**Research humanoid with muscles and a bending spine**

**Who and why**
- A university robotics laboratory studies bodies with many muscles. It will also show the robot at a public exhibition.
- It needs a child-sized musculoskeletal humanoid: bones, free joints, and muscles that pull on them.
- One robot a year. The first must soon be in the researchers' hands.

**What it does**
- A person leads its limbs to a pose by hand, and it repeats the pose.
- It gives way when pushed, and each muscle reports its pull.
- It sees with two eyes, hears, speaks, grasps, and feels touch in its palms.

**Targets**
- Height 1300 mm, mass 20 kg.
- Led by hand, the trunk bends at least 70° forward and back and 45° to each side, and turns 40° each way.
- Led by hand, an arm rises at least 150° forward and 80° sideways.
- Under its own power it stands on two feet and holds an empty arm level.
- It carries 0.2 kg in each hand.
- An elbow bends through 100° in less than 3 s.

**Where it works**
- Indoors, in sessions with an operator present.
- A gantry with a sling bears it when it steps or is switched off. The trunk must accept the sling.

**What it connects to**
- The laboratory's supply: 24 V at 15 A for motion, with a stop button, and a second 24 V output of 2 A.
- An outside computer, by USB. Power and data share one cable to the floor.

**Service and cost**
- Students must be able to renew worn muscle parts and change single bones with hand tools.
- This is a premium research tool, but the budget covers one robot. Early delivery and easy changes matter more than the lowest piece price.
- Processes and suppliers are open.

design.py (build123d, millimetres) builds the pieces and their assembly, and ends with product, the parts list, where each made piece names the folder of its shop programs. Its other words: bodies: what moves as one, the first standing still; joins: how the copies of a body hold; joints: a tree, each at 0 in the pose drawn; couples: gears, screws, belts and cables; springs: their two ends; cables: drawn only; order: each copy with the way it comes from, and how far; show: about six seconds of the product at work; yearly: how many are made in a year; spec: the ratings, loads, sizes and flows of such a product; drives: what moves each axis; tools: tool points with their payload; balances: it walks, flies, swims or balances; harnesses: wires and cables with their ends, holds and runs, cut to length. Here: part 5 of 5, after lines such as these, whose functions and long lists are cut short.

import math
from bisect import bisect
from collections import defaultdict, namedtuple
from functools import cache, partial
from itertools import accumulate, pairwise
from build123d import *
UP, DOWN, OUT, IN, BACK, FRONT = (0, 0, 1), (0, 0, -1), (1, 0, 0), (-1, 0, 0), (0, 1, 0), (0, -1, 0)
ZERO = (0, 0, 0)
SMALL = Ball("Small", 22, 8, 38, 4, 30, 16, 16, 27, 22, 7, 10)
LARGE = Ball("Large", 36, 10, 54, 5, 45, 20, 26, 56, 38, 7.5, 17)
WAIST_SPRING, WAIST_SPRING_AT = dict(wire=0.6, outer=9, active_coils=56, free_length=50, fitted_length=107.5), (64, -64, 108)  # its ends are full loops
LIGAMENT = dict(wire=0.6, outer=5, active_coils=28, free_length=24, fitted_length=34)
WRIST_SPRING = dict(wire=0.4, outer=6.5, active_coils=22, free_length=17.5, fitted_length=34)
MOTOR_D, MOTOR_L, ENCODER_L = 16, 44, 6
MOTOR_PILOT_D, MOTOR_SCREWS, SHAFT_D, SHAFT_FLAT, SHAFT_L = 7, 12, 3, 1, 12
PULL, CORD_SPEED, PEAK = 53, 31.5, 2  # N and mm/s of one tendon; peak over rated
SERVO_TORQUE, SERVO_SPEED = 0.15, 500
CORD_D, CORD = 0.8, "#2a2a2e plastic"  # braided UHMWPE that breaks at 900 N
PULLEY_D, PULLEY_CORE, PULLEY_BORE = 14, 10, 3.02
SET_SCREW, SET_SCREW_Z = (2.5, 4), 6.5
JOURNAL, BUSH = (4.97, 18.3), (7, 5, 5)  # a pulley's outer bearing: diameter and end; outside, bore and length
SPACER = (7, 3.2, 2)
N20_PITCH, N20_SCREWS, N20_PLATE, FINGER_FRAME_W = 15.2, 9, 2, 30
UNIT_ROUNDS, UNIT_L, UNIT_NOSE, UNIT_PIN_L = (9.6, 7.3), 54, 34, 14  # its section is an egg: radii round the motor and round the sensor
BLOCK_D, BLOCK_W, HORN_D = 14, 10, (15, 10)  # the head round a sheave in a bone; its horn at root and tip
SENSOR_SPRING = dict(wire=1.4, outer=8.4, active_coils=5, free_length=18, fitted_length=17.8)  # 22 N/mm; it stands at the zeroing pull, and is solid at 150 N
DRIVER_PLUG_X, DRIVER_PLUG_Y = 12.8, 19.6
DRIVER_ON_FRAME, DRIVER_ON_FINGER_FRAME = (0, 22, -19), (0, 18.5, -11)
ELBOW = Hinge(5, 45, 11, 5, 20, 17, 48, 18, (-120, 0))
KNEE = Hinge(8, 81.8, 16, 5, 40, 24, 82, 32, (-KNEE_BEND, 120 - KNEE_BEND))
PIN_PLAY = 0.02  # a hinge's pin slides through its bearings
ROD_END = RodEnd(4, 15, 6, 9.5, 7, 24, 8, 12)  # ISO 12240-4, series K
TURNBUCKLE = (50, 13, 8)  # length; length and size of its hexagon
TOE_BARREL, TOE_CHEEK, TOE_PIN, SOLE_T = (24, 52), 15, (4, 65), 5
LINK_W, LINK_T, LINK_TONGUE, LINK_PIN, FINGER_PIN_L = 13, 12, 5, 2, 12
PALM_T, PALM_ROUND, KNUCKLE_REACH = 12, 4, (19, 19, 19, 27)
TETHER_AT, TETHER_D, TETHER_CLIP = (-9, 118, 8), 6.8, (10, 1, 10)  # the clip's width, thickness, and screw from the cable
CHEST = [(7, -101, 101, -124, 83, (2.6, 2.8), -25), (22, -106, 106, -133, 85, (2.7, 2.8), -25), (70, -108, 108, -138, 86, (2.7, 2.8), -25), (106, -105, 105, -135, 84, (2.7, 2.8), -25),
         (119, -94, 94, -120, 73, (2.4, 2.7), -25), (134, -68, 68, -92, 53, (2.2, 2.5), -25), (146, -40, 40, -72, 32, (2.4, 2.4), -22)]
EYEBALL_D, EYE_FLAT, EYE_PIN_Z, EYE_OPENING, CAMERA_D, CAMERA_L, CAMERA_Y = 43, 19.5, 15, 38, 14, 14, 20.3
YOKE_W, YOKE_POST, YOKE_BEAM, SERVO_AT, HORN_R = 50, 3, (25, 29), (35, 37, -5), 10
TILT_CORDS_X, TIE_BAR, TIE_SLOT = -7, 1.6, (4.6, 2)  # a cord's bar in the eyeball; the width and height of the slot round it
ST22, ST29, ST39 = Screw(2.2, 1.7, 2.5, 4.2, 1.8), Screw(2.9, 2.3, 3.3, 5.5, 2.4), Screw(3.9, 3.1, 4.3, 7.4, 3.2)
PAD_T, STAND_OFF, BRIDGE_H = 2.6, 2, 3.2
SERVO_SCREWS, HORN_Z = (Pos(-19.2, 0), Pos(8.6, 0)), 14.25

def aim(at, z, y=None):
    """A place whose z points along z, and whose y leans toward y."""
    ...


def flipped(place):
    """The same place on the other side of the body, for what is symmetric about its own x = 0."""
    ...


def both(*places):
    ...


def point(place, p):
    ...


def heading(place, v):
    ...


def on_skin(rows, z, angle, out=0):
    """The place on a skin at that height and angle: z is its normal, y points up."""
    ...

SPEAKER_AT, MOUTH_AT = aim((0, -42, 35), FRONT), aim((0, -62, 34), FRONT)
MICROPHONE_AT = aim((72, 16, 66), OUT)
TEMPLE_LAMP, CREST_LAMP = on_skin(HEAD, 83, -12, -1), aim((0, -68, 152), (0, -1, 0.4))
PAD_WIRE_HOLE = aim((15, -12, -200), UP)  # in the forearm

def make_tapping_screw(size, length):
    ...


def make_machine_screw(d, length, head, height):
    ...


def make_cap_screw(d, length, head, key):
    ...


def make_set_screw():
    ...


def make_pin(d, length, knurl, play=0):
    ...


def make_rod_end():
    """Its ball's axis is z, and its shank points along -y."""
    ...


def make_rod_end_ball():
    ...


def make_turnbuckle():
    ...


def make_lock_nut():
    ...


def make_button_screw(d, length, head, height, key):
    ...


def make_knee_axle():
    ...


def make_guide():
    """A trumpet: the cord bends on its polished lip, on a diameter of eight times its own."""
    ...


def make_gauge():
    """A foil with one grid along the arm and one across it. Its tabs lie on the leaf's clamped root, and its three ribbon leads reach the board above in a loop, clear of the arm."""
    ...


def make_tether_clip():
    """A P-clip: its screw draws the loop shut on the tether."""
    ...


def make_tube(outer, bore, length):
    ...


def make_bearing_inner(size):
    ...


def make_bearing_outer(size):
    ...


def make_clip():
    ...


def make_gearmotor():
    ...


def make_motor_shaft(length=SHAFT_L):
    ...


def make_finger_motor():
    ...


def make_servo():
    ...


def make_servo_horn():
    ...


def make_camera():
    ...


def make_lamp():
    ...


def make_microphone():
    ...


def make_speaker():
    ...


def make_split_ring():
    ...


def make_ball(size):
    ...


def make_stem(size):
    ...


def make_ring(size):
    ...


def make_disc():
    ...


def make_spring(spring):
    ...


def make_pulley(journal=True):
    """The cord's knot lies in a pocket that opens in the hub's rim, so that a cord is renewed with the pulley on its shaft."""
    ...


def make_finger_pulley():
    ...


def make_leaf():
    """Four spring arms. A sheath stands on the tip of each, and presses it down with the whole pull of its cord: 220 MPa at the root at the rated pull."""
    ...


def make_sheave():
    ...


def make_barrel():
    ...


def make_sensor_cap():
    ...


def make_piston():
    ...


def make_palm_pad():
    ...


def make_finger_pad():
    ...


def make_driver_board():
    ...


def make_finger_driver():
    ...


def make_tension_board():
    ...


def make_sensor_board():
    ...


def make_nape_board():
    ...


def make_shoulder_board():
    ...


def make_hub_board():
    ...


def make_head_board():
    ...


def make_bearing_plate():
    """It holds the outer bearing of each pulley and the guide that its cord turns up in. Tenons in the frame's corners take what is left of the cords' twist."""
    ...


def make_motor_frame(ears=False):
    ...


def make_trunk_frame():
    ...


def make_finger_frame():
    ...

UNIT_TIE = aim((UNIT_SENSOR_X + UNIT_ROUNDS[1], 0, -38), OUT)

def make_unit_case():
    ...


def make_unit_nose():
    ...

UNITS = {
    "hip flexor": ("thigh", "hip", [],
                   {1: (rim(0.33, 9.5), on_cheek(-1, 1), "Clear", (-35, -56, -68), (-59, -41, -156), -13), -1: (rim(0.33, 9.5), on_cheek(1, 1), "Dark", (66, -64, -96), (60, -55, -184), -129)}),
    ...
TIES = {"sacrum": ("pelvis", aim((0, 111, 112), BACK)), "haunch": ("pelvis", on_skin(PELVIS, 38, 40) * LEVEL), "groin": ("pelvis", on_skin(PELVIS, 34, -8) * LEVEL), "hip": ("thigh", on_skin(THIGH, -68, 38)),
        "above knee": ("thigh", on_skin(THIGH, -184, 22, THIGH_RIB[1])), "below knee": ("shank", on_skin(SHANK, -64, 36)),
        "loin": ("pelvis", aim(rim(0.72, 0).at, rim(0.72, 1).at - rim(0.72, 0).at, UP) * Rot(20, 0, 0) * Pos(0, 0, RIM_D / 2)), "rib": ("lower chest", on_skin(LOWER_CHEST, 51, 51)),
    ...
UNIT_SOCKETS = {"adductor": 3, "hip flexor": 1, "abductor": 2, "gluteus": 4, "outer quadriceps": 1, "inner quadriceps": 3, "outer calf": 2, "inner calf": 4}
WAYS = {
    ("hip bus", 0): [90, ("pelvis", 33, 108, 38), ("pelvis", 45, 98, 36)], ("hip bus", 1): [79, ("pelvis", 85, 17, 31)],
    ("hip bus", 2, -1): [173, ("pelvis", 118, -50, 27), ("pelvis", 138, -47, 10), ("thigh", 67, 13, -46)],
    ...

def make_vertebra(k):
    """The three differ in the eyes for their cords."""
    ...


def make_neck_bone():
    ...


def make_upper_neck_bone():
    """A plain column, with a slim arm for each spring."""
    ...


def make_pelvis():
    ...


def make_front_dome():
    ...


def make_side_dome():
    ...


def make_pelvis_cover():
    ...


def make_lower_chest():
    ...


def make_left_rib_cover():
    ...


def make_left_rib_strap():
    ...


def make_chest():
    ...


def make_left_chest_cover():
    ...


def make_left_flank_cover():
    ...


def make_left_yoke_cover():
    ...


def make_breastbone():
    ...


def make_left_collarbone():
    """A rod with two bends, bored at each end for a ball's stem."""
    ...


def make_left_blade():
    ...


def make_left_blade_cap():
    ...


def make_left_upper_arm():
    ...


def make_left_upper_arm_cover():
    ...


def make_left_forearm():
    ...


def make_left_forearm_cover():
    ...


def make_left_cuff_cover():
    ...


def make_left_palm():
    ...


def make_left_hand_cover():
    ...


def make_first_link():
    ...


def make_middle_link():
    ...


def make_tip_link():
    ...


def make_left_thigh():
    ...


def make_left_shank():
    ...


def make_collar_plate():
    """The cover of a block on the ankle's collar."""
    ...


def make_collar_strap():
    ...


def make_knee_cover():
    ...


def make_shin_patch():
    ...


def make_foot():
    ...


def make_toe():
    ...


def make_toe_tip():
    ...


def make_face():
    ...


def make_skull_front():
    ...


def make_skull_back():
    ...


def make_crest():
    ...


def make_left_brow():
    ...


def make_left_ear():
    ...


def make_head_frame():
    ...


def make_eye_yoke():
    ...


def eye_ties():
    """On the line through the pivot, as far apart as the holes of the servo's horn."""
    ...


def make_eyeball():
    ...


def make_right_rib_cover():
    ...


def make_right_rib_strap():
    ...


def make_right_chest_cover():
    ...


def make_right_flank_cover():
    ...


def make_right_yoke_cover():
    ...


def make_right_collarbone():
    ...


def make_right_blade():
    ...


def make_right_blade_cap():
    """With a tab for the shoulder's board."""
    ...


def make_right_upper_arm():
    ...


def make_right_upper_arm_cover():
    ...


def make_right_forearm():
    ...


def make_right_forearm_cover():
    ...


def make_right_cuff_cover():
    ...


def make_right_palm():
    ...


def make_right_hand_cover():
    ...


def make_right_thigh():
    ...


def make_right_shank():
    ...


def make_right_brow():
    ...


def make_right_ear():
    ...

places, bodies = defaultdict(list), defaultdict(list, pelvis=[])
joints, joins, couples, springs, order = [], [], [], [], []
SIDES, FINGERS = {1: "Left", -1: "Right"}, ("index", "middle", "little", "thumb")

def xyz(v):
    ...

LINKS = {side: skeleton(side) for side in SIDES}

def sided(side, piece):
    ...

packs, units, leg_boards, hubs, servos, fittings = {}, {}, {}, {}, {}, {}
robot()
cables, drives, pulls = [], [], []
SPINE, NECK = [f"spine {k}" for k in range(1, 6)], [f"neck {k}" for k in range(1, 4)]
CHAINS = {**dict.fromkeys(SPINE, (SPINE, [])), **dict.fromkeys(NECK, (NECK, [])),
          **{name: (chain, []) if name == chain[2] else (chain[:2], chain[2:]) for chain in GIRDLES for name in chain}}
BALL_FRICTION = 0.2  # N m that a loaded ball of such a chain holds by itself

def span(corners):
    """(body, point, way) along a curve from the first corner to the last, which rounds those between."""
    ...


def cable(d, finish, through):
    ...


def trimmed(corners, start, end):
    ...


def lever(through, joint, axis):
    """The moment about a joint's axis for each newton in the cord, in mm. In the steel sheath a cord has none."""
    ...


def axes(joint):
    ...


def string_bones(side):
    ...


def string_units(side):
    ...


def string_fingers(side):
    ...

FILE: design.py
def string_eyes():
    """A servo's horn, its two taut cords and the lever that they pull are a parallelogram, so the cords keep their length."""
    yoke = LINKS[1]["eye yoke"].place
    levers = {"eye tilt": ("eye yoke", [point(yoke, (TILT_CORDS_X, 0, z)) for z in (HORN_R, -HORN_R)], 3)}
    levers |= {name: (name, [(place * tie).position for tie in eye_ties()], TIE_BAR / 2) for name, place in zip(("left eye", "right eye"), places["Eyeball"])}
    for name, w in servos.items():
        body, ties, edge = levers[name]
        reach = point(w.place, (0, 0, HORN_Z)) - sum(ties, Vector()) / 2
        for tie in ties:
            cable(0.5, CORD, span(trimmed([(w.name, tie + reach), (body, tie)], 2.4, edge)))
        couples.append({"follows": w.name, "drive": name, "ratio": 1, "cable": True})
        drives.append({"joint": name, "by": [w.motor, w.shaft], "rated": round(SERVO_TORQUE / 3, 3), "peak": SERVO_TORQUE, "speed": SERVO_SPEED})


def most(rows):
    """The largest value of the last unknown, where none is negative and each row's sum stays under its bound: the simplex method."""
    width = len(rows[0][0])
    table = [[*row, *(float(i == k) for i in range(len(rows))), bound + 1e-7 * k] for k, (row, bound) in enumerate(rows)]
    gain = [-float(i == width - 1) for i in range(len(table[0]))]
    while gain[column := min(range(len(gain) - 1), key=gain.__getitem__)] < -1e-9:
        pivot = min((row for row in table if row[column] > 1e-9), key=lambda row: row[-1] / row[column])
        pivot[:] = [v / pivot[column] for v in pivot]
        for row in (*table, gain):
            if row is not pivot:
                row[:] = [v - row[column] * w for v, w in zip(row, pivot)]
    return gain[-1]


@cache
def levers_about(joint):
    return {name: [lever(p.through, joint, Vector(axis)) for p in pulls] for name, axis in axes(joint).items()}


def torque(name, friction):
    """In N m, the weaker way, with every other axis of the chain in balance. A finger has only its one cord, and an ankle's pitch counts the way of the calves, which bear the body."""
    joint, _, axis = name.partition(".")
    loaded, free = CHAINS.get(joint, ([joint], []))
    arms = {each: row for ball in loaded + free for each, row in levers_about(ball).items()}
    cords = [k for k, p in enumerate(pulls) if any(abs(row[k]) > 0.001 for row in arms.values()) and (p.force == PULL or not axis)]
    forces = [pulls[k].force * (pulls[k].efficiency if friction else 1) / 1000 for k in cords]
    play, found = BALL_FRICTION * (joint in CHAINS), []
    for way in (1,) if name.endswith("ankle.turn") else (1, -1):
        rows = [([float(i == k) for i in range(len(cords) + 1)], 1) for k in range(len(cords))]
        for each, row in arms.items():
            ball, _, about = each.partition(".")
            moments = [*(row[k] * force for k, force in zip(cords, forces)), -way * (ball in loaded and about == axis)]
            rows += [([m * sign for m in moments], play) for sign in (1, -1)]
        found.append(most(rows) - play)
    return min(moment for moment in found if moment > 0.001)


def rate_the_joints():
    """Rated is what an axis moves, after the friction of its cords; peak is what it holds at the current limit. Its longest lever sets its speed."""
    # In the pose, standing asks 6.3 N m of the two ankles, and the calves give 11.5. The other way an ankle gives 1.3 or more, where its foot asks 0.4; the quadriceps give 7.4
    driven = {p.axis.split(".")[0] for p in pulls}
    wanted, taken = [], set()
    for joint in sorted(driven):
        wanted += [(name, joint, [(abs(arm), p) for arm, p in zip(row, pulls) if abs(arm) > 0.001]) for name, row in levers_about(joint).items()]
    for name, joint, levers in sorted(wanted, key=lambda item: (len(item[2]), item[0])):
        _, p = max(((arm, p) for arm, p in levers if p.winch.name not in taken), key=lambda v: (v[1].axis.split(".")[0] == joint, v[0]))
        taken.add(p.winch.name)
        drives.append({"joint": name, "by": [p.winch.motor, p.winch.shaft], "rated": round(torque(name, True), 3), "peak": round(PEAK * torque(name, False), 3),
                       "speed": round(math.degrees(p.speed / max(arm for arm, _ in levers)))} | ({} if p.axis == name else {"with": p.axis}))
    drives.sort(key=lambda drive: drive["joint"])


for side in SIDES:
    string_bones(side)
    string_units(side)
    string_fingers(side)
string_eyes()
rate_the_joints()


# ======== Wiring ========

harnesses = []
MOTOR_AMPS = 0.19  # at the rated pull
SIGNALS = [("VLOG", "AWG26 silicone orange", 0.2), ("CANH", "AWG26 silicone white", 0.05), ("CANL", "AWG26 silicone blue", 0.05)]
SLOT_SOCKETS = (3, 4, 2, 1)  # the driver's socket behind each motor of a frame
Hold = namedtuple("Hold", "how bone at along")
CONDUITS = {("waist bus", 1): "red conduit 6", ("belly bus", 1): "red conduit 6", ("rib bus", 1): "conduit 6"}  # thick sleeves on the loops that lie open round the waist, among the cords


def tied(*names, bundle=3.6):
    return [Hold("tie", bone, point(place, (0, 0, BRIDGE_H + bundle / 2 + 0.2)), heading(place, BACK)) for bone, place in map(TIES.get, names)]


def taped(bone, place):
    return Hold("tape", bone, point(place, (0, 0, 1.2)), heading(place, BACK))


def socket_of(board, number):
    return {"board": board, "ref": f"J{number}", "keyed": "numbered label"}


def leads_of(copy, place, at, way, row=OUT, pitch=0.8):
    return {"on": copy, "by": "lead", "at": xyz(point(place, at)), "out": xyz(heading(place, way)), "row": xyz(heading(place, row)), "pitch": pitch}


def held(side, holds):
    out = {}
    for k, hold in enumerate(holds, 1):
        link = LINKS[side][hold.bone]
        bone = next(c for c in bodies[link.body] if not c.startswith(("Small", "Large", "Stem")))
        how = {"tape": {"by": "tape", "on": bone}, "tie": {"tie": bone}, "clip": {"by": fittings["tether clip"]}, "breakout": {}}[hold.how]
        out[f"h{k}"] = how | {"at": xyz(link.point(hold.at)), "along": xyz(link.way(hold.along).normalized())}
    return out


def laid(name, side, stations, cover=None, first=0):
    """A run from station to station, with the lengths and points that WAYS gives it."""
    via = [stations[0]]
    for k, station in enumerate(stations[1:], first):
        length, *points = WAYS.get((name, k, side)) or WAYS.get((name, k), [0])
        via += [length, *(xyz(LINKS[side][bone].point(p)) for bone, *p in points), station]
    return {"via": via} | ({"cover": cover} if cover else {})


def pin_to_pin(wires, start="a", end="b"):
    return [[net, f"{start}.{pin}", f"{end}.{pin}", size, amps] for pin, (net, size, amps) in enumerate(wires, 1) if net]


def harness(name, ends, runs, wires, after=None, **more):
    harnesses.append({"name": name.capitalize(), "ends": ends, "runs": runs, "wires": wires, **more} | ({"after": after} if after else {}))


def lead(name, side, start, end, wires, holds=(), cover=None, after=None):
    """A harness with two ends; side 0 if there is only one of its kind."""
    holds = held(side or 1, holds)
    runs = [laid(name, side or 1, stations, CONDUITS.get((name, k), cover), k) for k, stations in enumerate(pairwise(["a", *holds, "b"]))]
    harness(f"{SIDES[side]} {name}" if side else name, {"a": start, "b": end}, runs, pin_to_pin(wires), after, holds=holds)


def bus(name, side, start, end, motors, holds=(), cover="twisted", after=None, early=False):
    """From a hub's branch or a driver to the next board, for so many motors. Plugs and wires bear twice its current. An early plug goes in before its pack enters the bone."""
    board, number = start
    supply = f"LIMB{number - 2}>+24V" if board.startswith("Hub") else "+24V"
    size, amps = "AWG20" if motors > 12 else "AWG22" if motors else "AWG24", round(motors * MOTOR_AMPS, 2)
    plug = socket_of(*end) | ({"after": end[0]} if early else {})
    lead(name, side, socket_of(*start), plug, [(supply if motors else "", f"{size} silicone red", amps), ("GND", f"{size} silicone black", amps + 0.2), *SIGNALS], holds, cover, after)


def motor_wires(n):
    return [(f"MA{n}", "AWG30 red", 0.38), (f"MB{n}", "AWG30 black", 0.38), *((net, "AWG32 grey", 0.01) for net in ("+3V3", "GND", f"A{n}", f"B{n}"))]


def wire_frame(name, pack):
    """Each motor's leads turn round behind it into the driver, and the tension board's go over the driver's front edge."""
    rear, board_y = (-MOTOR_L - ENCODER_L, DRIVER_ON_FRAME[1]) if pack.tension else (-32, DRIVER_ON_FINGER_FRAME[1])
    for k, (w, n) in enumerate(zip(pack.winches, SLOT_SOCKETS)):
        x = DRIVER_PLUG_X * (1 if n in (1, 3) else -1)
        length, *points = (28, (x * 0.9, board_y - 7, rear - 7)) if k < 2 else (56, (x, 0, rear - 10), (x * 1.1, board_y - 2, rear - 10))
        harness(f"{name} motor {k + 1}", {"a": leads_of(w.motor, w.place, (0, 0, rear), DOWN), "b": socket_of(pack.driver, n)},
                [["a", length - 8 * (not pack.tension), *(xyz(point(pack.place, p)) for p in points), "b"]], pin_to_pin(motor_wires(n)), pack.driver)
    if pack.tension:
        harness(f"{name} tension", {"a": socket_of(pack.tension, 1), "b": socket_of(pack.driver, 5)}, [["a", 32, "b"]],
                pin_to_pin((net, "AWG32 grey", 0.02) for net in ("+3V3", "GND", "T1", "T2", "T3", "T4")), pack.driver)


def wire_unit(side, muscle, n):
    """Motor and sensor leads meet under a tie on the case; the sensor takes its supply from the encoder."""
    unit, driver = units[side, muscle], leg_boards[side, UNITS[muscle][0]]
    spot = lambda *p: xyz(point(unit.place, p))
    ends = {"a": leads_of(unit.winch.motor, unit.winch.place, (0, 0, -MOTOR_L - ENCODER_L), DOWN), "b": socket_of(driver, n), "s": socket_of(unit.sensor, 1) | {"after": f"@{unit.body} sensor"}}
    holds = {"case": {"tie": unit.case, "at": spot(*point(UNIT_TIE, (0, 0, BRIDGE_H + 1.5))), "along": xyz(heading(unit.place, UP))}}
    runs = [["s", 39, spot(13, 0, -10), spot(20, 0, -15), "case"], ["a", 56, spot(0, 3, -62), spot(17, 4, -60), "case"], laid(muscle, side, ["case", "b"], "grey sleeve")]
    sensor = [["+3V3", "s.1", "a.3", "AWG32 red", 0.01], ["GND", "s.2", "a.4", "AWG32 black", 0.01], [f"T>T{n}", "s.3", "b.7", "AWG32 white", 0.01]]
    harness(unit.body, ends, runs, pin_to_pin(motor_wires(n)) + sensor, f"@{unit.body}", holds=holds)


def wire_limbs(side):
    driver = lambda frame: packs[side, frame].driver
    thigh, shank, outer = leg_boards[side, "thigh"], leg_boards[side, "shank"], 6 if side > 0 else 3
    bus("hip bus", side, (hubs["pelvis"], outer), (driver("thigh"), 7), 16, tied("haunch", "groin", "hip"), "red braid")
    bus("thigh bus", side, (driver("thigh"), 6), (thigh, 7), 12)
    bus("knee bus", side, (thigh, 6), (shank, 6), 8, tied("above knee", "below knee"), "braid")
    bus("shank bus", side, (shank, 7), (driver("shank"), 6), 4)
    for muscle, n in UNIT_SOCKETS.items():
        wire_unit(side, muscle, n if side > 0 else (n - 1 ^ 1) + 1)
    inner, arm = 5 if side > 0 else 4, f"@{SIDES[side].lower()} collar"
    bus("back bus", side, (hubs["chest"], inner), (driver("chest back"), 6), 12, after=hubs["chest"])
    bus("flank bus", side, (driver("chest back"), 7), (driver("chest side"), 7), 8, after=hubs["chest"])
    bus("breast bus", side, (driver("chest side"), 6), (driver("chest front"), 6), 4, after=hubs["chest"])
    bus("arm bus", side, (hubs["chest"], outer), (driver("upper arm"), 6), 10, tied("blade", "flank", "inner arm"), "red braid", arm)
    bus("elbow bus", side, (driver("upper arm"), 7), (driver("forearm"), 7), 6, tied("above elbow", "below elbow"), "white braid", arm, early=True)
    bus("forearm bus", side, (driver("forearm"), 6), (driver("fingers"), 7), 2, after=arm)  # the four finger motors count as two
    pad = leads_of(fittings[side, "palm pad"], LINKS[side]["hand"].place, (-side * (PALM_T / 2 + 4), 0, -43), (-side, 0, 0), BACK, 4) | {"by": "ferrule"}  # two electrodes in the foam
    lead("palm pad", side, socket_of(driver("fingers"), 5) | {"after": driver("fingers")}, pad, [("GND", "AWG32 black", 0.01), ("PAD", "AWG32 white", 0.01)],
         [taped("forearm", PAD_WIRE_HOLE * aim((2, 0, 0), IN, UP))], "twisted", arm)


def wire_trunk():
    wings, lower = ({side: packs[side, frame].driver for side in SIDES} for frame in ("pelvis wing", "lower chest"))
    bus("wing bus", -1, (hubs["pelvis"], 4), (wings[-1], 6), 12, after=hubs["pelvis"])
    bus("waist bus", 0, (wings[-1], 7), (wings[1], 7), 8, [Hold("breakout", "pelvis", (-48, -70, 142), (0.5, -0.2, -0.85)), Hold("breakout", "pelvis", (42, -70, 142), (0.5, 0.2, 0.85))], "red braid")
    bus("belly bus", 0, (wings[1], 6), (packs[1, "pelvis middle"].driver, 6), 4, [Hold("breakout", "pelvis", (100, 5, 120), (0.1, -1, 0.3)), Hold("breakout", "pelvis", (44, -104, 68), (-0.85, 0.3, -0.4))], "red braid")
    bus("loin bus", 0, (hubs["pelvis"], 5), (lower[1], 7), 8, tied("loin", "rib"), "braid", early=True)
    bus("rib bus", -1, (lower[1], 6), (lower[-1], 6), 4, tied("midriff", "rib side", bundle=9), "braid")

    def power(name, starts, board, holds, amps, logic):
        """Motor supply, logic supply and USB in one braid."""
        holds = held(1, holds)
        first, last = list(holds)[0], list(holds)[-1]
        ends = {"power in": socket_of(board, 1), "logic in": socket_of(board, 11), "usb in": socket_of(board, 7)} | starts
        runs = [laid(f"{name} {end}", 1, [end, first]) for end in starts] + [laid(name, 1, list(holds), "braid")] + [laid(f"{name} {end}", 1, [last, end]) for end in ends if end not in starts]
        wires = pin_to_pin([("GND", "AWG16 silicone black", amps), ("+24V", "AWG16 silicone red", amps)], "power", "power in")
        wires += pin_to_pin([("ONWARD>LOGIC" if "board" in starts["logic"] else "LOGIC", "AWG24 silicone orange", logic), ("GND", "AWG24 silicone black", logic)], "logic", "logic in")
        pair = [f"{net}1>{net}" if "board" in starts["usb"] else net for net in ("DM", "DP")]
        usb = {"kind": "3x0.08 screened USB robot cable", "d": 2.6, "from": "usb", "to": "usb in", "cores": [[pair[0], "2", "2", "white", 0.01], [pair[1], "3", "3", "green", 0.01], ["GND", "4", "4", "black", 0.01]]}
        harness(name, ends, runs, wires, holds=holds, cables=[usb])

    power("spine", {"power": socket_of(hubs["pelvis"], 2), "logic": socket_of(hubs["pelvis"], 12), "usb": socket_of(hubs["pelvis"], 8)}, hubs["chest"],
          tied("sacrum", "lower back", "upper back", bundle=TETHER_D), 8.4, 1)
    away = lambda x: {"by": "open", "at": xyz(LINKS[1]["pelvis"].point((TETHER_AT[0] + x, 130, -100))), "out": list(UP)}
    power("tether", {"power": away(-8), "logic": away(0), "usb": away(8)}, hubs["pelvis"], [Hold("breakout", "pelvis", (TETHER_AT[0], 126, -64), UP), Hold("clip", "pelvis", TETHER_AT, UP)], 15, 2)


def wire_head():
    head, board = LINKS[1]["head"], fittings["board"]
    bus("neck bus", 0, (packs[1, "chest front"].driver, 7), (board, 1), 0, tied("nape", "skull"), "orange braid", "@skull front")
    for n, (name, w) in enumerate(servos.items(), 1):
        lead(f"{name.split()[-1]} servo", (1, -1, 0)[n - 1], leads_of(w.motor, w.place, (6.1, 0, -12), OUT, BACK), socket_of(board, n + 1),
             [("GND", "AWG28 brown", 0.2), ("+5V", "AWG28 red", 0.2), (f"SERVO{n}", "AWG28 orange", 0.01)], after="@skull front")
    for n, (name, side, place) in enumerate((("temple lamp", 1, TEMPLE_LAMP), ("temple lamp", -1, flipped(TEMPLE_LAMP)), ("crest lamp", 0, CREST_LAMP)), 1):
        lead(name, side, leads_of(fittings["lamps"][n - 1], head.at(place), (0, 0, -4), DOWN, pitch=2.5), socket_of(board, n + 4),
             [(f"LED{n}", "AWG32 green", 0.01), ("GND", "AWG32 black", 0.01)], after="@skull front")
    for n, (side, place) in enumerate(zip(SIDES, both(MICROPHONE_AT)), 1):
        lead("microphone", side, leads_of(fittings["microphones"][n - 1], head.at(place), ZERO, DOWN, pitch=2), socket_of(board, n + 7),
             [(f"MIC{n}", "AWG32 white", 0.01), ("GND", "AWG32 black", 0.01)], cover="twisted", after="@skull front")
        eye_at = places["Eyeball"][n - 1]
        lead("camera", side, leads_of(fittings[f"{SIDES[side].lower()} eye camera"], eye_at, (0, CAMERA_L - CAMERA_Y, 0), BACK), socket_of(hubs["chest"], n + 7),
             [(f"VBUS{n}", "AWG32 red", 0.1), (f"DM{n}", "AWG32 white", 0.01), (f"DP{n}", "AWG32 green", 0.01), ("GND", "AWG32 black", 0.1)],
             [*tied("temple", bundle=1.5), taped("head", aim((32, 30, 59), BACK)), taped("chest", on_skin(CHEST, 133, 58))], "twisted", "@skull front")
    sensors = [("+3V3", "AWG30 silicone red", 0.02), ("SDA", "AWG30 silicone white", 0.01), ("GND", "AWG30 silicone black", 0.02), ("SCL", "AWG30 silicone blue", 0.01)]
    lead("gyro", 0, socket_of(board, 11), socket_of(fittings["nape board"], 1), sensors, after="@skull front")
    lead("shoulder sensor", -1, socket_of(fittings["nape board"], 2), socket_of(fittings["shoulder board"], 1), sensors, cover="grey sleeve")
    lead("speaker", 0, leads_of(fittings["speaker"], head.at(SPEAKER_AT), (0, 4, -5), DOWN, pitch=4), socket_of(board, 10),
         [("SPKP", "AWG30 red", 0.2), ("SPKN", "AWG30 black", 0.2)], cover="twisted", after="@skull front")


for pack in packs.values():
    wire_frame(pack.group[0][1:].removesuffix(" pack"), pack)
for side in SIDES:
    wire_limbs(side)
wire_trunk()
wire_head()


# ======== Pieces ========

NYLON, MILK, AMBER, BLACK = "#efeee9 plastic", "clear", "#d9c763 plastic", "black plastic"
UNIT_COLOURS = {"Tan": "#b07a3c plastic", "Dark": "#34373f plastic", "White": NYLON, "Clear": MILK}


def made(make, material="PA12", finish=NYLON, folder=None, **more):
    return make, {"folder": folder or make.__name__.removeprefix("make_"), "material": material, "finish": finish, **more}


def bought(make, name, **more):
    return make, {"bought": name, **more}


def knurled_pin(d, length, start, end, play=0):
    where = "in the middle" if abs(start + end - length) < 1 else "at one end"
    return bought(partial(make_pin, d, length, (start, end), play), f"steel pin {d} x {length}, knurled {where}", finish="steel", material="steel", grams=round(0.00617 * d * d * length, 1))


def thread_in(d, pitch, start, end):
    return {"male": False, "d": d, "pitch": pitch, "from": xyz(start), "to": xyz(end)}


def ball_pieces(size):
    name = size.name.lower()
    return {f"{size.name} ball": made(partial(make_ball, size), "acetal (POM)", BLACK, f"{name}_ball"),
            f"{size.name} stem": made(partial(make_stem, size), ALUMINIUM, "aluminium", f"{name}_stem", threads=[thread_in(3, 0.5, (0, size.stem / 2, size.cross), (0, -size.stem / 2, size.cross))]),
            f"{size.name} ring": made(partial(make_ring, size), folder=f"{name}_ring")}


def hinge_pieces(name, size, bearing):
    return {f"{name} bearing inner": bought(partial(make_bearing_inner, size), bearing), f"{name} bearing outer": bought(partial(make_bearing_outer, size), bearing)}


def rod_end_pieces(name, hand):
    sold, (d, *_, length, _, tapped) = f"rod end M4, female, {hand} hand, ISO 12240-4", ROD_END
    return {name: bought(make_rod_end, sold, finish="chrome", material="steel", grams=8, threads=[thread_in(d, 0.7, (0, -length, 0), (0, tapped - length, 0))]),
            f"{name} ball": bought(make_rod_end_ball, sold, finish="chrome", material="steel", grams=2)}


def pair(piece, left, right, material="PA12", finish=NYLON):
    return {sided(1, piece): made(left, material, finish), sided(-1, piece): made(right, material, finish)}


def circuit(make):
    return made(make, "FR4", "green plastic")


ALUMINIUM = "aluminium 6061-T6"
GEARMOTOR = "DC gear motor 16 mm, 24 V 4.5 W, 84:1, with encoder"
FINGER_MOTOR = "DC gear motor 12 x 10 mm, 24 V 1 W, 100 rpm, with encoder"
SERVO = "servo 9 g, 5 V, 0.15 N m, with two-armed horn"
PIECES = {
    "Pelvis": made(make_pelvis), "Lower chest": made(make_lower_chest), "Chest": made(make_chest), "Breastbone": made(make_breastbone, finish="#dedbd2 plastic"),
    **{f"{name} vertebra": made(partial(make_vertebra, k), folder=f"{name.lower()}_vertebra") for k, name in enumerate(("Lower", "Middle", "Upper"), 1)},
    **pair("rib strap", make_left_rib_strap, make_right_rib_strap), "Upper neck bone": made(make_upper_neck_bone),
    "Neck bone": made(make_neck_bone), "Head frame": made(make_head_frame), "Eye yoke": made(make_eye_yoke), "Eyeball": made(make_eyeball, finish="#e2dfcd plastic"),
    "Face": made(make_face, finish="#f0f2f8 plastic"), "Crest": made(make_crest), "Skull front": made(make_skull_front, "PETG", MILK), "Skull back": made(make_skull_back, "PETG", MILK),
    "Pelvis cover": made(make_pelvis_cover, "resin", MILK), "Front dome": made(make_front_dome, "resin", AMBER), "Side dome": made(make_side_dome, "resin", "#ddd6ac plastic"),
    **pair("brow", make_left_brow, make_right_brow), **pair("ear", make_left_ear, make_right_ear),
    **pair("collarbone", make_left_collarbone, make_right_collarbone, ALUMINIUM, "#55565a aluminium"), **pair("blade", make_left_blade, make_right_blade),
    **pair("upper arm", make_left_upper_arm, make_right_upper_arm), **pair("forearm", make_left_forearm, make_right_forearm), **pair("palm", make_left_palm, make_right_palm),
    **pair("thigh", make_left_thigh, make_right_thigh), **pair("shank", make_left_shank, make_right_shank),
    **pair("rib cover", make_left_rib_cover, make_right_rib_cover, "resin", MILK), **pair("chest cover", make_left_chest_cover, make_right_chest_cover, "resin", MILK),
    **pair("flank cover", make_left_flank_cover, make_right_flank_cover, "resin", MILK), **pair("yoke cover", make_left_yoke_cover, make_right_yoke_cover, "resin", MILK),
    **pair("blade cap", make_left_blade_cap, make_right_blade_cap, "resin", MILK), **pair("upper arm cover", make_left_upper_arm_cover, make_right_upper_arm_cover, "resin", MILK),
    **pair("forearm cover", make_left_forearm_cover, make_right_forearm_cover, "resin", MILK), **pair("cuff cover", make_left_cuff_cover, make_right_cuff_cover, "resin", MILK),
    **pair("hand cover", make_left_hand_cover, make_right_hand_cover, "resin", MILK),
    "First link": made(make_first_link), "Middle link": made(make_middle_link), "Tip link": made(make_tip_link),
    "Palm pad": made(make_palm_pad, "foam", "black rubber"), "Finger pad": made(make_finger_pad, "foam", "black rubber"),
    "Knee cover": made(make_knee_cover, "resin", MILK), "Shin patch": made(make_shin_patch, finish="#1c56b4 plastic"),
    **rod_end_pieces("Upper rod end", "right"), **rod_end_pieces("Lower rod end", "left"), "Lock nut": bought(make_lock_nut, "ISO4035 M4"),
    "Turnbuckle": bought(make_turnbuckle, "turnbuckle rod M4 x 50, right and left hand, with hexagon", finish="steel", material="steel", grams=9,
                         threads=[thread_in(4, 0.7, (0, 0, way * TURNBUCKLE[1] / 2), (0, 0, way * TURNBUCKLE[0] / 2)) | {"male": True} for way in (1, -1)]),
    "Knee pin": bought(make_knee_axle, "ground shaft 8 g6 x 82, tapped M4 at both ends", finish="steel", material="steel", grams=30,
                       threads=[thread_in(4, 0.7, (0, 0, z), (0, 0, abs(z - ROD_END.tapped))) for z in (0, KNEE.pin_l)]),

    "Elbow pin": knurled_pin(ELBOW.pin, ELBOW.pin_l, ELBOW.pin_l - 2 * ELBOW.pin, ELBOW.pin_l - 1, PIN_PLAY), "Knee screw": bought(partial(make_button_screw, 4, 16, 7.6, 2.2, 2.5), "ISO7380 M4x16"),
    "Collar plate": made(make_collar_plate), "Collar strap": made(make_collar_strap), "Foot": made(make_foot), "Toe": made(make_toe), "Toe tip": made(make_toe_tip, finish=BLACK),
    **ball_pieces(SMALL), **ball_pieces(LARGE), **hinge_pieces("Elbow", ELBOW, "BEARING 685"), **hinge_pieces("Knee", KNEE, "BEARING 688"),
    "Disc": made(make_disc, "silicone", "#d8d8d2 rubber"),
    "Ligament spring": made(partial(make_spring, LIGAMENT), "stainless steel 304", "stainless steel", "ligament_spring"),
    "Wrist spring": made(partial(make_spring, WRIST_SPRING), "stainless steel 304", "stainless steel", "wrist_spring"),
    "Waist spring": made(partial(make_spring, WAIST_SPRING), "spring steel", "blackened steel", "waist_spring"),
    "Motor frame": made(make_motor_frame), "Trunk frame": made(make_trunk_frame), "Finger frame": made(make_finger_frame), "Bearing plate": made(make_bearing_plate),
    **{name: made(make, ALUMINIUM, "aluminium", threads=[thread_in(SET_SCREW[0], 0.45, (0, PULLEY_D / 2, SET_SCREW_Z), (0, SHAFT_D / 2, SET_SCREW_Z))])
       for name, make in (("Pulley", make_pulley), ("Finger pulley", make_finger_pulley))},
    "Tension leaf": made(make_leaf, "stainless spring steel 301", "stainless steel"),
    "Cord guide": bought(make_guide, "polished ceramic trumpet eyelet, flanged, 8 x 5 x 1.4", finish="white plastic", material="ceramic", grams=0.6),
    "Bush": bought(partial(make_tube, *BUSH), "plain bearing bush 5 x 7 x 5, nylon filled with solid lubricant", finish="#55565a plastic", material="PA6", grams=0.11),
    "Strain gauge": bought(make_gauge, "foil strain gauge, half bridge, 2 x 1000 ohm, with tinned leads", finish="#b5651d plastic", material="copper", grams=0.02),
    "Tether clip": bought(make_tether_clip, "nylon P-clip for 7 mm cable", finish=BLACK, material="PA6", grams=0.6),
    **{f"{colour} unit {part}": made(make, finish=finish) for colour, finish in UNIT_COLOURS.items() for part, make in (("case", make_unit_case), ("nose", make_unit_nose))},
    "Sheave": made(make_sheave, "acetal (POM)", "white plastic"), "Sensor barrel": made(make_barrel, ALUMINIUM, "aluminium"), "Sensor cap": made(make_sensor_cap, ALUMINIUM, "aluminium"),
    "Sensor piston": made(make_piston, "brass C360", "brass"), "Sensor spring": made(partial(make_spring, SENSOR_SPRING), "spring steel", "steel", "sensor_spring"),
    "Driver board": circuit(make_driver_board), "Finger driver": circuit(make_finger_driver), "Tension board": circuit(make_tension_board), "Sensor board": circuit(make_sensor_board),
    "Hub board": circuit(make_hub_board), "Head board": circuit(make_head_board), "Nape board": circuit(make_nape_board), "Shoulder board": made(make_shoulder_board, "FR4", "#b98a45 plastic"),
    "Gearmotor": bought(make_gearmotor, GEARMOTOR, finish="steel", material="steel", grams=70, threads=[thread_in(2, 0.4, (x, 0, 0), (x, 0, -3.8)) for x in (-MOTOR_SCREWS / 2, MOTOR_SCREWS / 2)]),
    "Gearmotor shaft": bought(make_motor_shaft, GEARMOTOR, finish="steel", material="steel", grams=1),
    "Finger motor": bought(make_finger_motor, FINGER_MOTOR, finish="brass", material="steel", grams=12, threads=[thread_in(1.6, 0.35, (x, 0, 0), (x, 0, -1.5)) for x in (-N20_SCREWS / 2, N20_SCREWS / 2)]),
    "Finger motor shaft": bought(partial(make_motor_shaft, 10), FINGER_MOTOR, finish="steel", material="steel", grams=1),
    "Servo": bought(make_servo, SERVO, finish="#27408f plastic", material="ABS", grams=8), "Servo horn": bought(make_servo_horn, SERVO, finish="white plastic", material="PA6", grams=1),
    "Camera": bought(make_camera, "USB camera module 14 mm, 5 V 0.5 W", finish=BLACK, material="ABS", grams=5),
    "Microphone": bought(make_microphone, "electret microphone capsule 6 x 5 with leads", finish=BLACK, material="aluminium", grams=0.3),
    "Speaker": bought(make_speaker, "loudspeaker 28 mm, 8 ohm 1 W, with leads", finish=BLACK, material="steel", grams=6),
    "Green lamp": bought(make_lamp, "prewired green LED 5 mm, 2 V 20 mA", finish="#35c47a plastic", material="acrylic", grams=0.3),
    "Crest lamp": bought(make_lamp, "prewired yellow LED 5 mm, 2 V 20 mA", finish="#e8dc9a plastic", material="acrylic", grams=0.3),
    "Split ring": bought(make_split_ring, "heavy-duty split ring 20 mm, spring-tempered stainless steel, 1000 N", finish="stainless steel", material="steel", grams=1),
    "Spacer": bought(partial(make_tube, *SPACER), "aluminium spacer 7 x 3.2 x 2", finish="aluminium", material="aluminium", grams=0.2),
    "Piston clip": bought(make_clip, "DIN6799 2.3"), "Set screw": bought(make_set_screw, "ISO4026 M2.5x4"),
    "Gearmotor screw": bought(partial(make_cap_screw, 2, 5, 3.8, 1.5), "ISO4762 M2x5"), "Finger motor screw": bought(partial(make_machine_screw, 1.6, 3, 3.2, 1.3), "ISO7045 M1.6x3"),
    "Stem screw": bought(partial(make_machine_screw, 3, 10, 5.6, 2.4), "ISO7045 M3x10"),
    **{name: bought(partial(make_tapping_screw, size, length), f"TAPPING {size.d}x{length}")
       for name, size, length in (("Short screw 2.2", ST22, 6.5), ("Tapping screw 2.2", ST22, 9.5), ("Long screw 2.2", ST22, 13), ("Tapping screw 2.9", ST29, 9.5),
                                  ("Long screw 2.9", ST29, 19), ("Tapping screw 3.9", ST39, 13), ("Long screw 3.9", ST39, 19))},
    "Finger pin": knurled_pin(LINK_PIN, FINGER_PIN_L, 9, 11.5), "Yoke pin": knurled_pin(LINK_PIN, FINGER_PIN_L, 4, 8), "Eye pin": knurled_pin(LINK_PIN, 8, 0.5, 4),
    "Sheave pin": knurled_pin(LINK_PIN, UNIT_PIN_L, 10, 13.5), "Block pin": knurled_pin(LINK_PIN, BLOCK_W, 7.4, 9.7), "Toe pin": knurled_pin(*TOE_PIN, 22, 43)}


def copies(piece):
    part = PIECES[piece][0]()
    return [place * part for place in places[piece]]


if __name__ == "__main__":
    assembly = Compound(children=[
        *copies("Pelvis"),  # Pelvis
        *copies("Lower vertebra"),  # Lower vertebra
        *copies("Middle vertebra"),  # Middle vertebra
        *copies("Upper vertebra"),  # Upper vertebra
        *copies("Lower chest"),  # Lower chest
        *copies("Chest"),  # Chest
        *copies("Breastbone"),  # Breastbone
        *copies("Neck bone"),  # Neck bone
        *copies("Upper neck bone"),  # Upper neck bone
        *copies("Head frame"),  # Head frame
        *copies("Eye yoke"),  # Eye yoke
        *copies("Eyeball"),  # Eyeball
        *copies("Face"),  # Face
        *copies("Crest"),  # Crest
        *copies("Skull front"),  # Skull front
        *copies("Skull back"),  # Skull back
        *copies("Pelvis cover"),  # Pelvis cover
        *copies("Front dome"),  # Front dome
        *copies("Side dome"),  # Side dome
        *copies("Left brow"),  # Left brow
        *copies("Right brow"),  # Right brow
        *copies("Left ear"),  # Left ear
        *copies("Right ear"),  # Right ear
        *copies("Left collarbone"),  # Left collarbone
        *copies("Right collarbone"),  # Right collarbone
        *copies("Left blade"),  # Left blade
        *copies("Right blade"),  # Right blade
        *copies("Left upper arm"),  # Left upper arm
        *copies("Right upper arm"),  # Right upper arm
        *copies("Left forearm"),  # Left forearm
        *copies("Right forearm"),  # Right forearm
        *copies("Left palm"),  # Left palm
        *copies("Right palm"),  # Right palm
        *copies("Left thigh"),  # Left thigh
        *copies("Right thigh"),  # Right thigh
        *copies("Left shank"),  # Left shank
        *copies("Right shank"),  # Right shank
        *copies("Left rib cover"),  # Left rib cover
        *copies("Right rib cover"),  # Right rib cover
        *copies("Left rib strap"),  # Left rib strap
        *copies("Right rib strap"),  # Right rib strap
        *copies("Left chest cover"),  # Left chest cover
        *copies("Right chest cover"),  # Right chest cover
        *copies("Left flank cover"),  # Left flank cover
        *copies("Right flank cover"),  # Right flank cover
        *copies("Left yoke cover"),  # Left yoke cover
        *copies("Right yoke cover"),  # Right yoke cover
        *copies("Left blade cap"),  # Left blade cap
        *copies("Right blade cap"),  # Right blade cap
        *copies("Left upper arm cover"),  # Left upper arm cover
        *copies("Right upper arm cover"),  # Right upper arm cover
        *copies("Left forearm cover"),  # Left forearm cover
        *copies("Right forearm cover"),  # Right forearm cover
        *copies("Left cuff cover"),  # Left cuff cover
        *copies("Right cuff cover"),  # Right cuff cover
        *copies("Left hand cover"),  # Left hand cover
        *copies("Right hand cover"),  # Right hand cover
        *copies("First link"),  # First link
        *copies("Middle link"),  # Middle link
        *copies("Tip link"),  # Tip link
        *copies("Palm pad"),  # Palm pad
        *copies("Finger pad"),  # Finger pad
        *copies("Knee cover"),  # Knee cover
        *copies("Shin patch"),  # Shin patch
        *copies("Upper rod end"),  # Upper rod end
        *copies("Upper rod end ball"),  # Upper rod end ball
        *copies("Lower rod end"),  # Lower rod end
        *copies("Lower rod end ball"),  # Lower rod end ball
        *copies("Turnbuckle"),  # Turnbuckle
        *copies("Lock nut"),  # Lock nut
        *copies("Knee screw"),  # Knee screw
        *copies("Collar plate"),  # Collar plate
        *copies("Collar strap"),  # Collar strap
        *copies("Foot"),  # Foot
        *copies("Toe"),  # Toe
        *copies("Toe tip"),  # Toe tip
        *copies("Small ball"),  # Small ball
        *copies("Small stem"),  # Small stem
        *copies("Small ring"),  # Small ring
        *copies("Large ball"),  # Large ball
        *copies("Large stem"),  # Large stem
        *copies("Large ring"),  # Large ring
        *copies("Elbow bearing inner"),  # Elbow bearing inner
        *copies("Elbow bearing outer"),  # Elbow bearing outer
        *copies("Elbow pin"),  # Elbow pin
        *copies("Knee bearing inner"),  # Knee bearing inner
        *copies("Knee bearing outer"),  # Knee bearing outer
        *copies("Knee pin"),  # Knee pin
        *copies("Disc"),  # Disc
        *copies("Ligament spring"),  # Ligament spring
        *copies("Wrist spring"),  # Wrist spring
        *copies("Waist spring"),  # Waist spring
        *copies("Motor frame"),  # Motor frame
        *copies("Trunk frame"),  # Trunk frame
        *copies("Finger frame"),  # Finger frame
        *copies("Bearing plate"),  # Bearing plate
        *copies("Pulley"),  # Pulley
        *copies("Finger pulley"),  # Finger pulley
        *copies("Tension leaf"),  # Tension leaf
        *copies("Cord guide"),  # Cord guide
        *copies("Bush"),  # Bush
        *copies("Strain gauge"),  # Strain gauge
        *copies("Tether clip"),  # Tether clip
        *copies("Tan unit case"),  # Tan unit case
        *copies("Tan unit nose"),  # Tan unit nose
        *copies("Dark unit case"),  # Dark unit case
        *copies("Dark unit nose"),  # Dark unit nose
        *copies("White unit case"),  # White unit case
        *copies("White unit nose"),  # White unit nose
        *copies("Clear unit case"),  # Clear unit case
        *copies("Clear unit nose"),  # Clear unit nose
        *copies("Sheave"),  # Sheave
        *copies("Sensor barrel"),  # Sensor barrel
        *copies("Sensor cap"),  # Sensor cap
        *copies("Sensor piston"),  # Sensor piston
        *copies("Sensor spring"),  # Sensor spring
        *copies("Driver board"),  # Driver board
        *copies("Finger driver"),  # Finger driver
        *copies("Tension board"),  # Tension board
        *copies("Sensor board"),  # Sensor board
        *copies("Hub board"),  # Hub board
        *copies("Head board"),  # Head board
        *copies("Nape board"),  # Nape board
        *copies("Shoulder board"),  # Shoulder board
        *copies("Gearmotor"),  # Gearmotor
        *copies("Gearmotor shaft"),  # Gearmotor shaft
        *copies("Finger motor"),  # Finger motor
        *copies("Finger motor shaft"),  # Finger motor shaft
        *copies("Servo"),  # Servo
        *copies("Servo horn"),  # Servo horn
        *copies("Camera"),  # Camera
        *copies("Microphone"),  # Microphone
        *copies("Speaker"),  # Speaker
        *copies("Green lamp"),  # Green lamp
        *copies("Crest lamp"),  # Crest lamp
        *copies("Split ring"),  # Split ring
        *copies("Spacer"),  # Spacer
        *copies("Piston clip"),  # Piston clip
        *copies("Set screw"),  # Set screw
        *copies("Gearmotor screw"),  # Gearmotor screw
        *copies("Finger motor screw"),  # Finger motor screw
        *copies("Stem screw"),  # Stem screw
        *copies("Short screw 2.2"),  # Short screw 2.2
        *copies("Tapping screw 2.2"),  # Tapping screw 2.2
        *copies("Long screw 2.2"),  # Long screw 2.2
        *copies("Tapping screw 2.9"),  # Tapping screw 2.9
        *copies("Long screw 2.9"),  # Long screw 2.9
        *copies("Tapping screw 3.9"),  # Tapping screw 3.9
        *copies("Long screw 3.9"),  # Long screw 3.9
        *copies("Finger pin"),  # Finger pin
        *copies("Yoke pin"),  # Yoke pin
        *copies("Eye pin"),  # Eye pin
        *copies("Sheave pin"),  # Sheave pin
        *copies("Block pin"),  # Block pin
        *copies("Toe pin"),  # Toe pin
    ])

SPINE_BOW = {f"spine {k}.{axis}": angle for k in (1, 2, 3, 4) for axis, angle in (("turn", 4), ("tilt", -6))}
ARMS_OUT = {"left shoulder.lean": 20, "right shoulder.lean": -45, "left collar.tilt": -6, "right collar.tilt": 6, "left blade.tilt": 6, "right blade.tilt": -6}
REACH = {"left shoulder.turn": -45, "left elbow": -70, "right elbow": -50, "left wrist.tilt": 30, "right wrist.lean": -25, "left eye": 25, "right eye": 25, **{f"{name}.tilt": 10 for name in NECK},
         **{f"{side} {finger} 1": 30 if finger == "thumb" else 45 for side in ("left", "right") for finger in FINGERS}}
STEP = {**SPINE_BOW, **{f"{name}.turn": 4 for name in NECK}, "eye tilt": 8, "right hip.turn": -40, "right hip.lean": -6, "right knee": 60, "right ankle.turn": 12, "right toe": 15}
SHOW = [{"move": ARMS_OUT, "seconds": 1}, {"move": REACH, "seconds": 1.2}, {"move": STEP, "seconds": 1.4},
        {"move": dict.fromkeys(REACH | STEP, 0), "seconds": 1.4}, {"move": dict.fromkeys(ARMS_OUT, 0), "seconds": 1}]

product = {
    "name": "Kotaro, tendon-driven humanoid", "yearly": 1, "balances": True,
    # It stands only under power and is too weak to stand on one leg. It is worked in a sling through the two windows in the back of its chest, which bears it when it steps or is switched off.
    # The winches count from the zero that they are given at each start: the robot is hung straight, and each takes up its slack until its tension sensor, or a finger motor's current, reads 5 N.
    "pieces": {name: entry for name, (_, entry) in PIECES.items()},
    "bodies": dict(bodies), "joins": joins, "joints": joints, "couples": couples, "springs": springs, "drives": drives,
    "tools": [{"on": f"{sided(side, 'palm')}-1", "at": xyz(LINKS[side]["hand"].point((-20, 0, -80))), "payload_kg": 0.2} for side in SIDES],
    # +24V, motors: from the tether to the pelvis hub, and up the spine to the chest hub. The bench supply limits it to 15 A, and its stop button cuts this rail alone.
    #   That is 78 motors winding at their rated pull; one that only holds draws a fifth as much from the rail.
    #   Back-driven motors feed the rail, also when the stop button has opened it. A 26 V suppressor diode on each driver and hub clamps it under 42 V, and each hub has 220 uF.
    #   Each hub feeds four branches, each behind a slow 5 A fuse, in Nano-Fit plugs. A leg's 16 motors draw 3 A rated and 6.1 A at their peak; the other branches have 12 or fewer.
    # LOGIC, 24 V: the supply's second output, limited to 2 A. A 1 A fuse on each hub makes VLOG of it, and a 1.5 A fuse guards the wire up the spine.
    #   Each driver makes 3.3 V of VLOG for its encoders and tension sensors; the hubs and the head board make 5 V.
    # Pelvis hub: right leg, left leg (thigh frame, thigh board, shank board, shank frame), the three pelvis frames, the two frames of the lower chest.
    # Chest hub: right arm, left arm (upper arm, forearm, fingers), the right chest frames, the left chest frames and the head; by USB, the two cameras.
    #   Each USB socket gets its 5 V through a port switch that limits it to 0.3 A.
    # Each driver runs four motors (0.19 A, limited to 0.38 A) and reads their encoders and tension sensors.
    # Each finger driver runs four small motors (42 mA, limited to 85 mA), reads their encoders and the palm's pad, and tells each cord's pull by its motor's current.
    # The head board runs the eye servos (0.2 A each, 0.65 A as they start), lamps, microphones and speaker from a 5 V converter of 2 A.
    #   Its 3.3 V and its I2C bus go on to the gyro board at the nape, and from there to the accelerometer on the right shoulder: 10 mA in all.
    # The CAN pair is twisted inside each braid. There are no brakes and no fans.
    "cables": cables, "harnesses": harnesses, "order": order, "show": SHOW,
    "spec": {"grams": 20000, "size": [None, None, 1300], "volts": 24}}
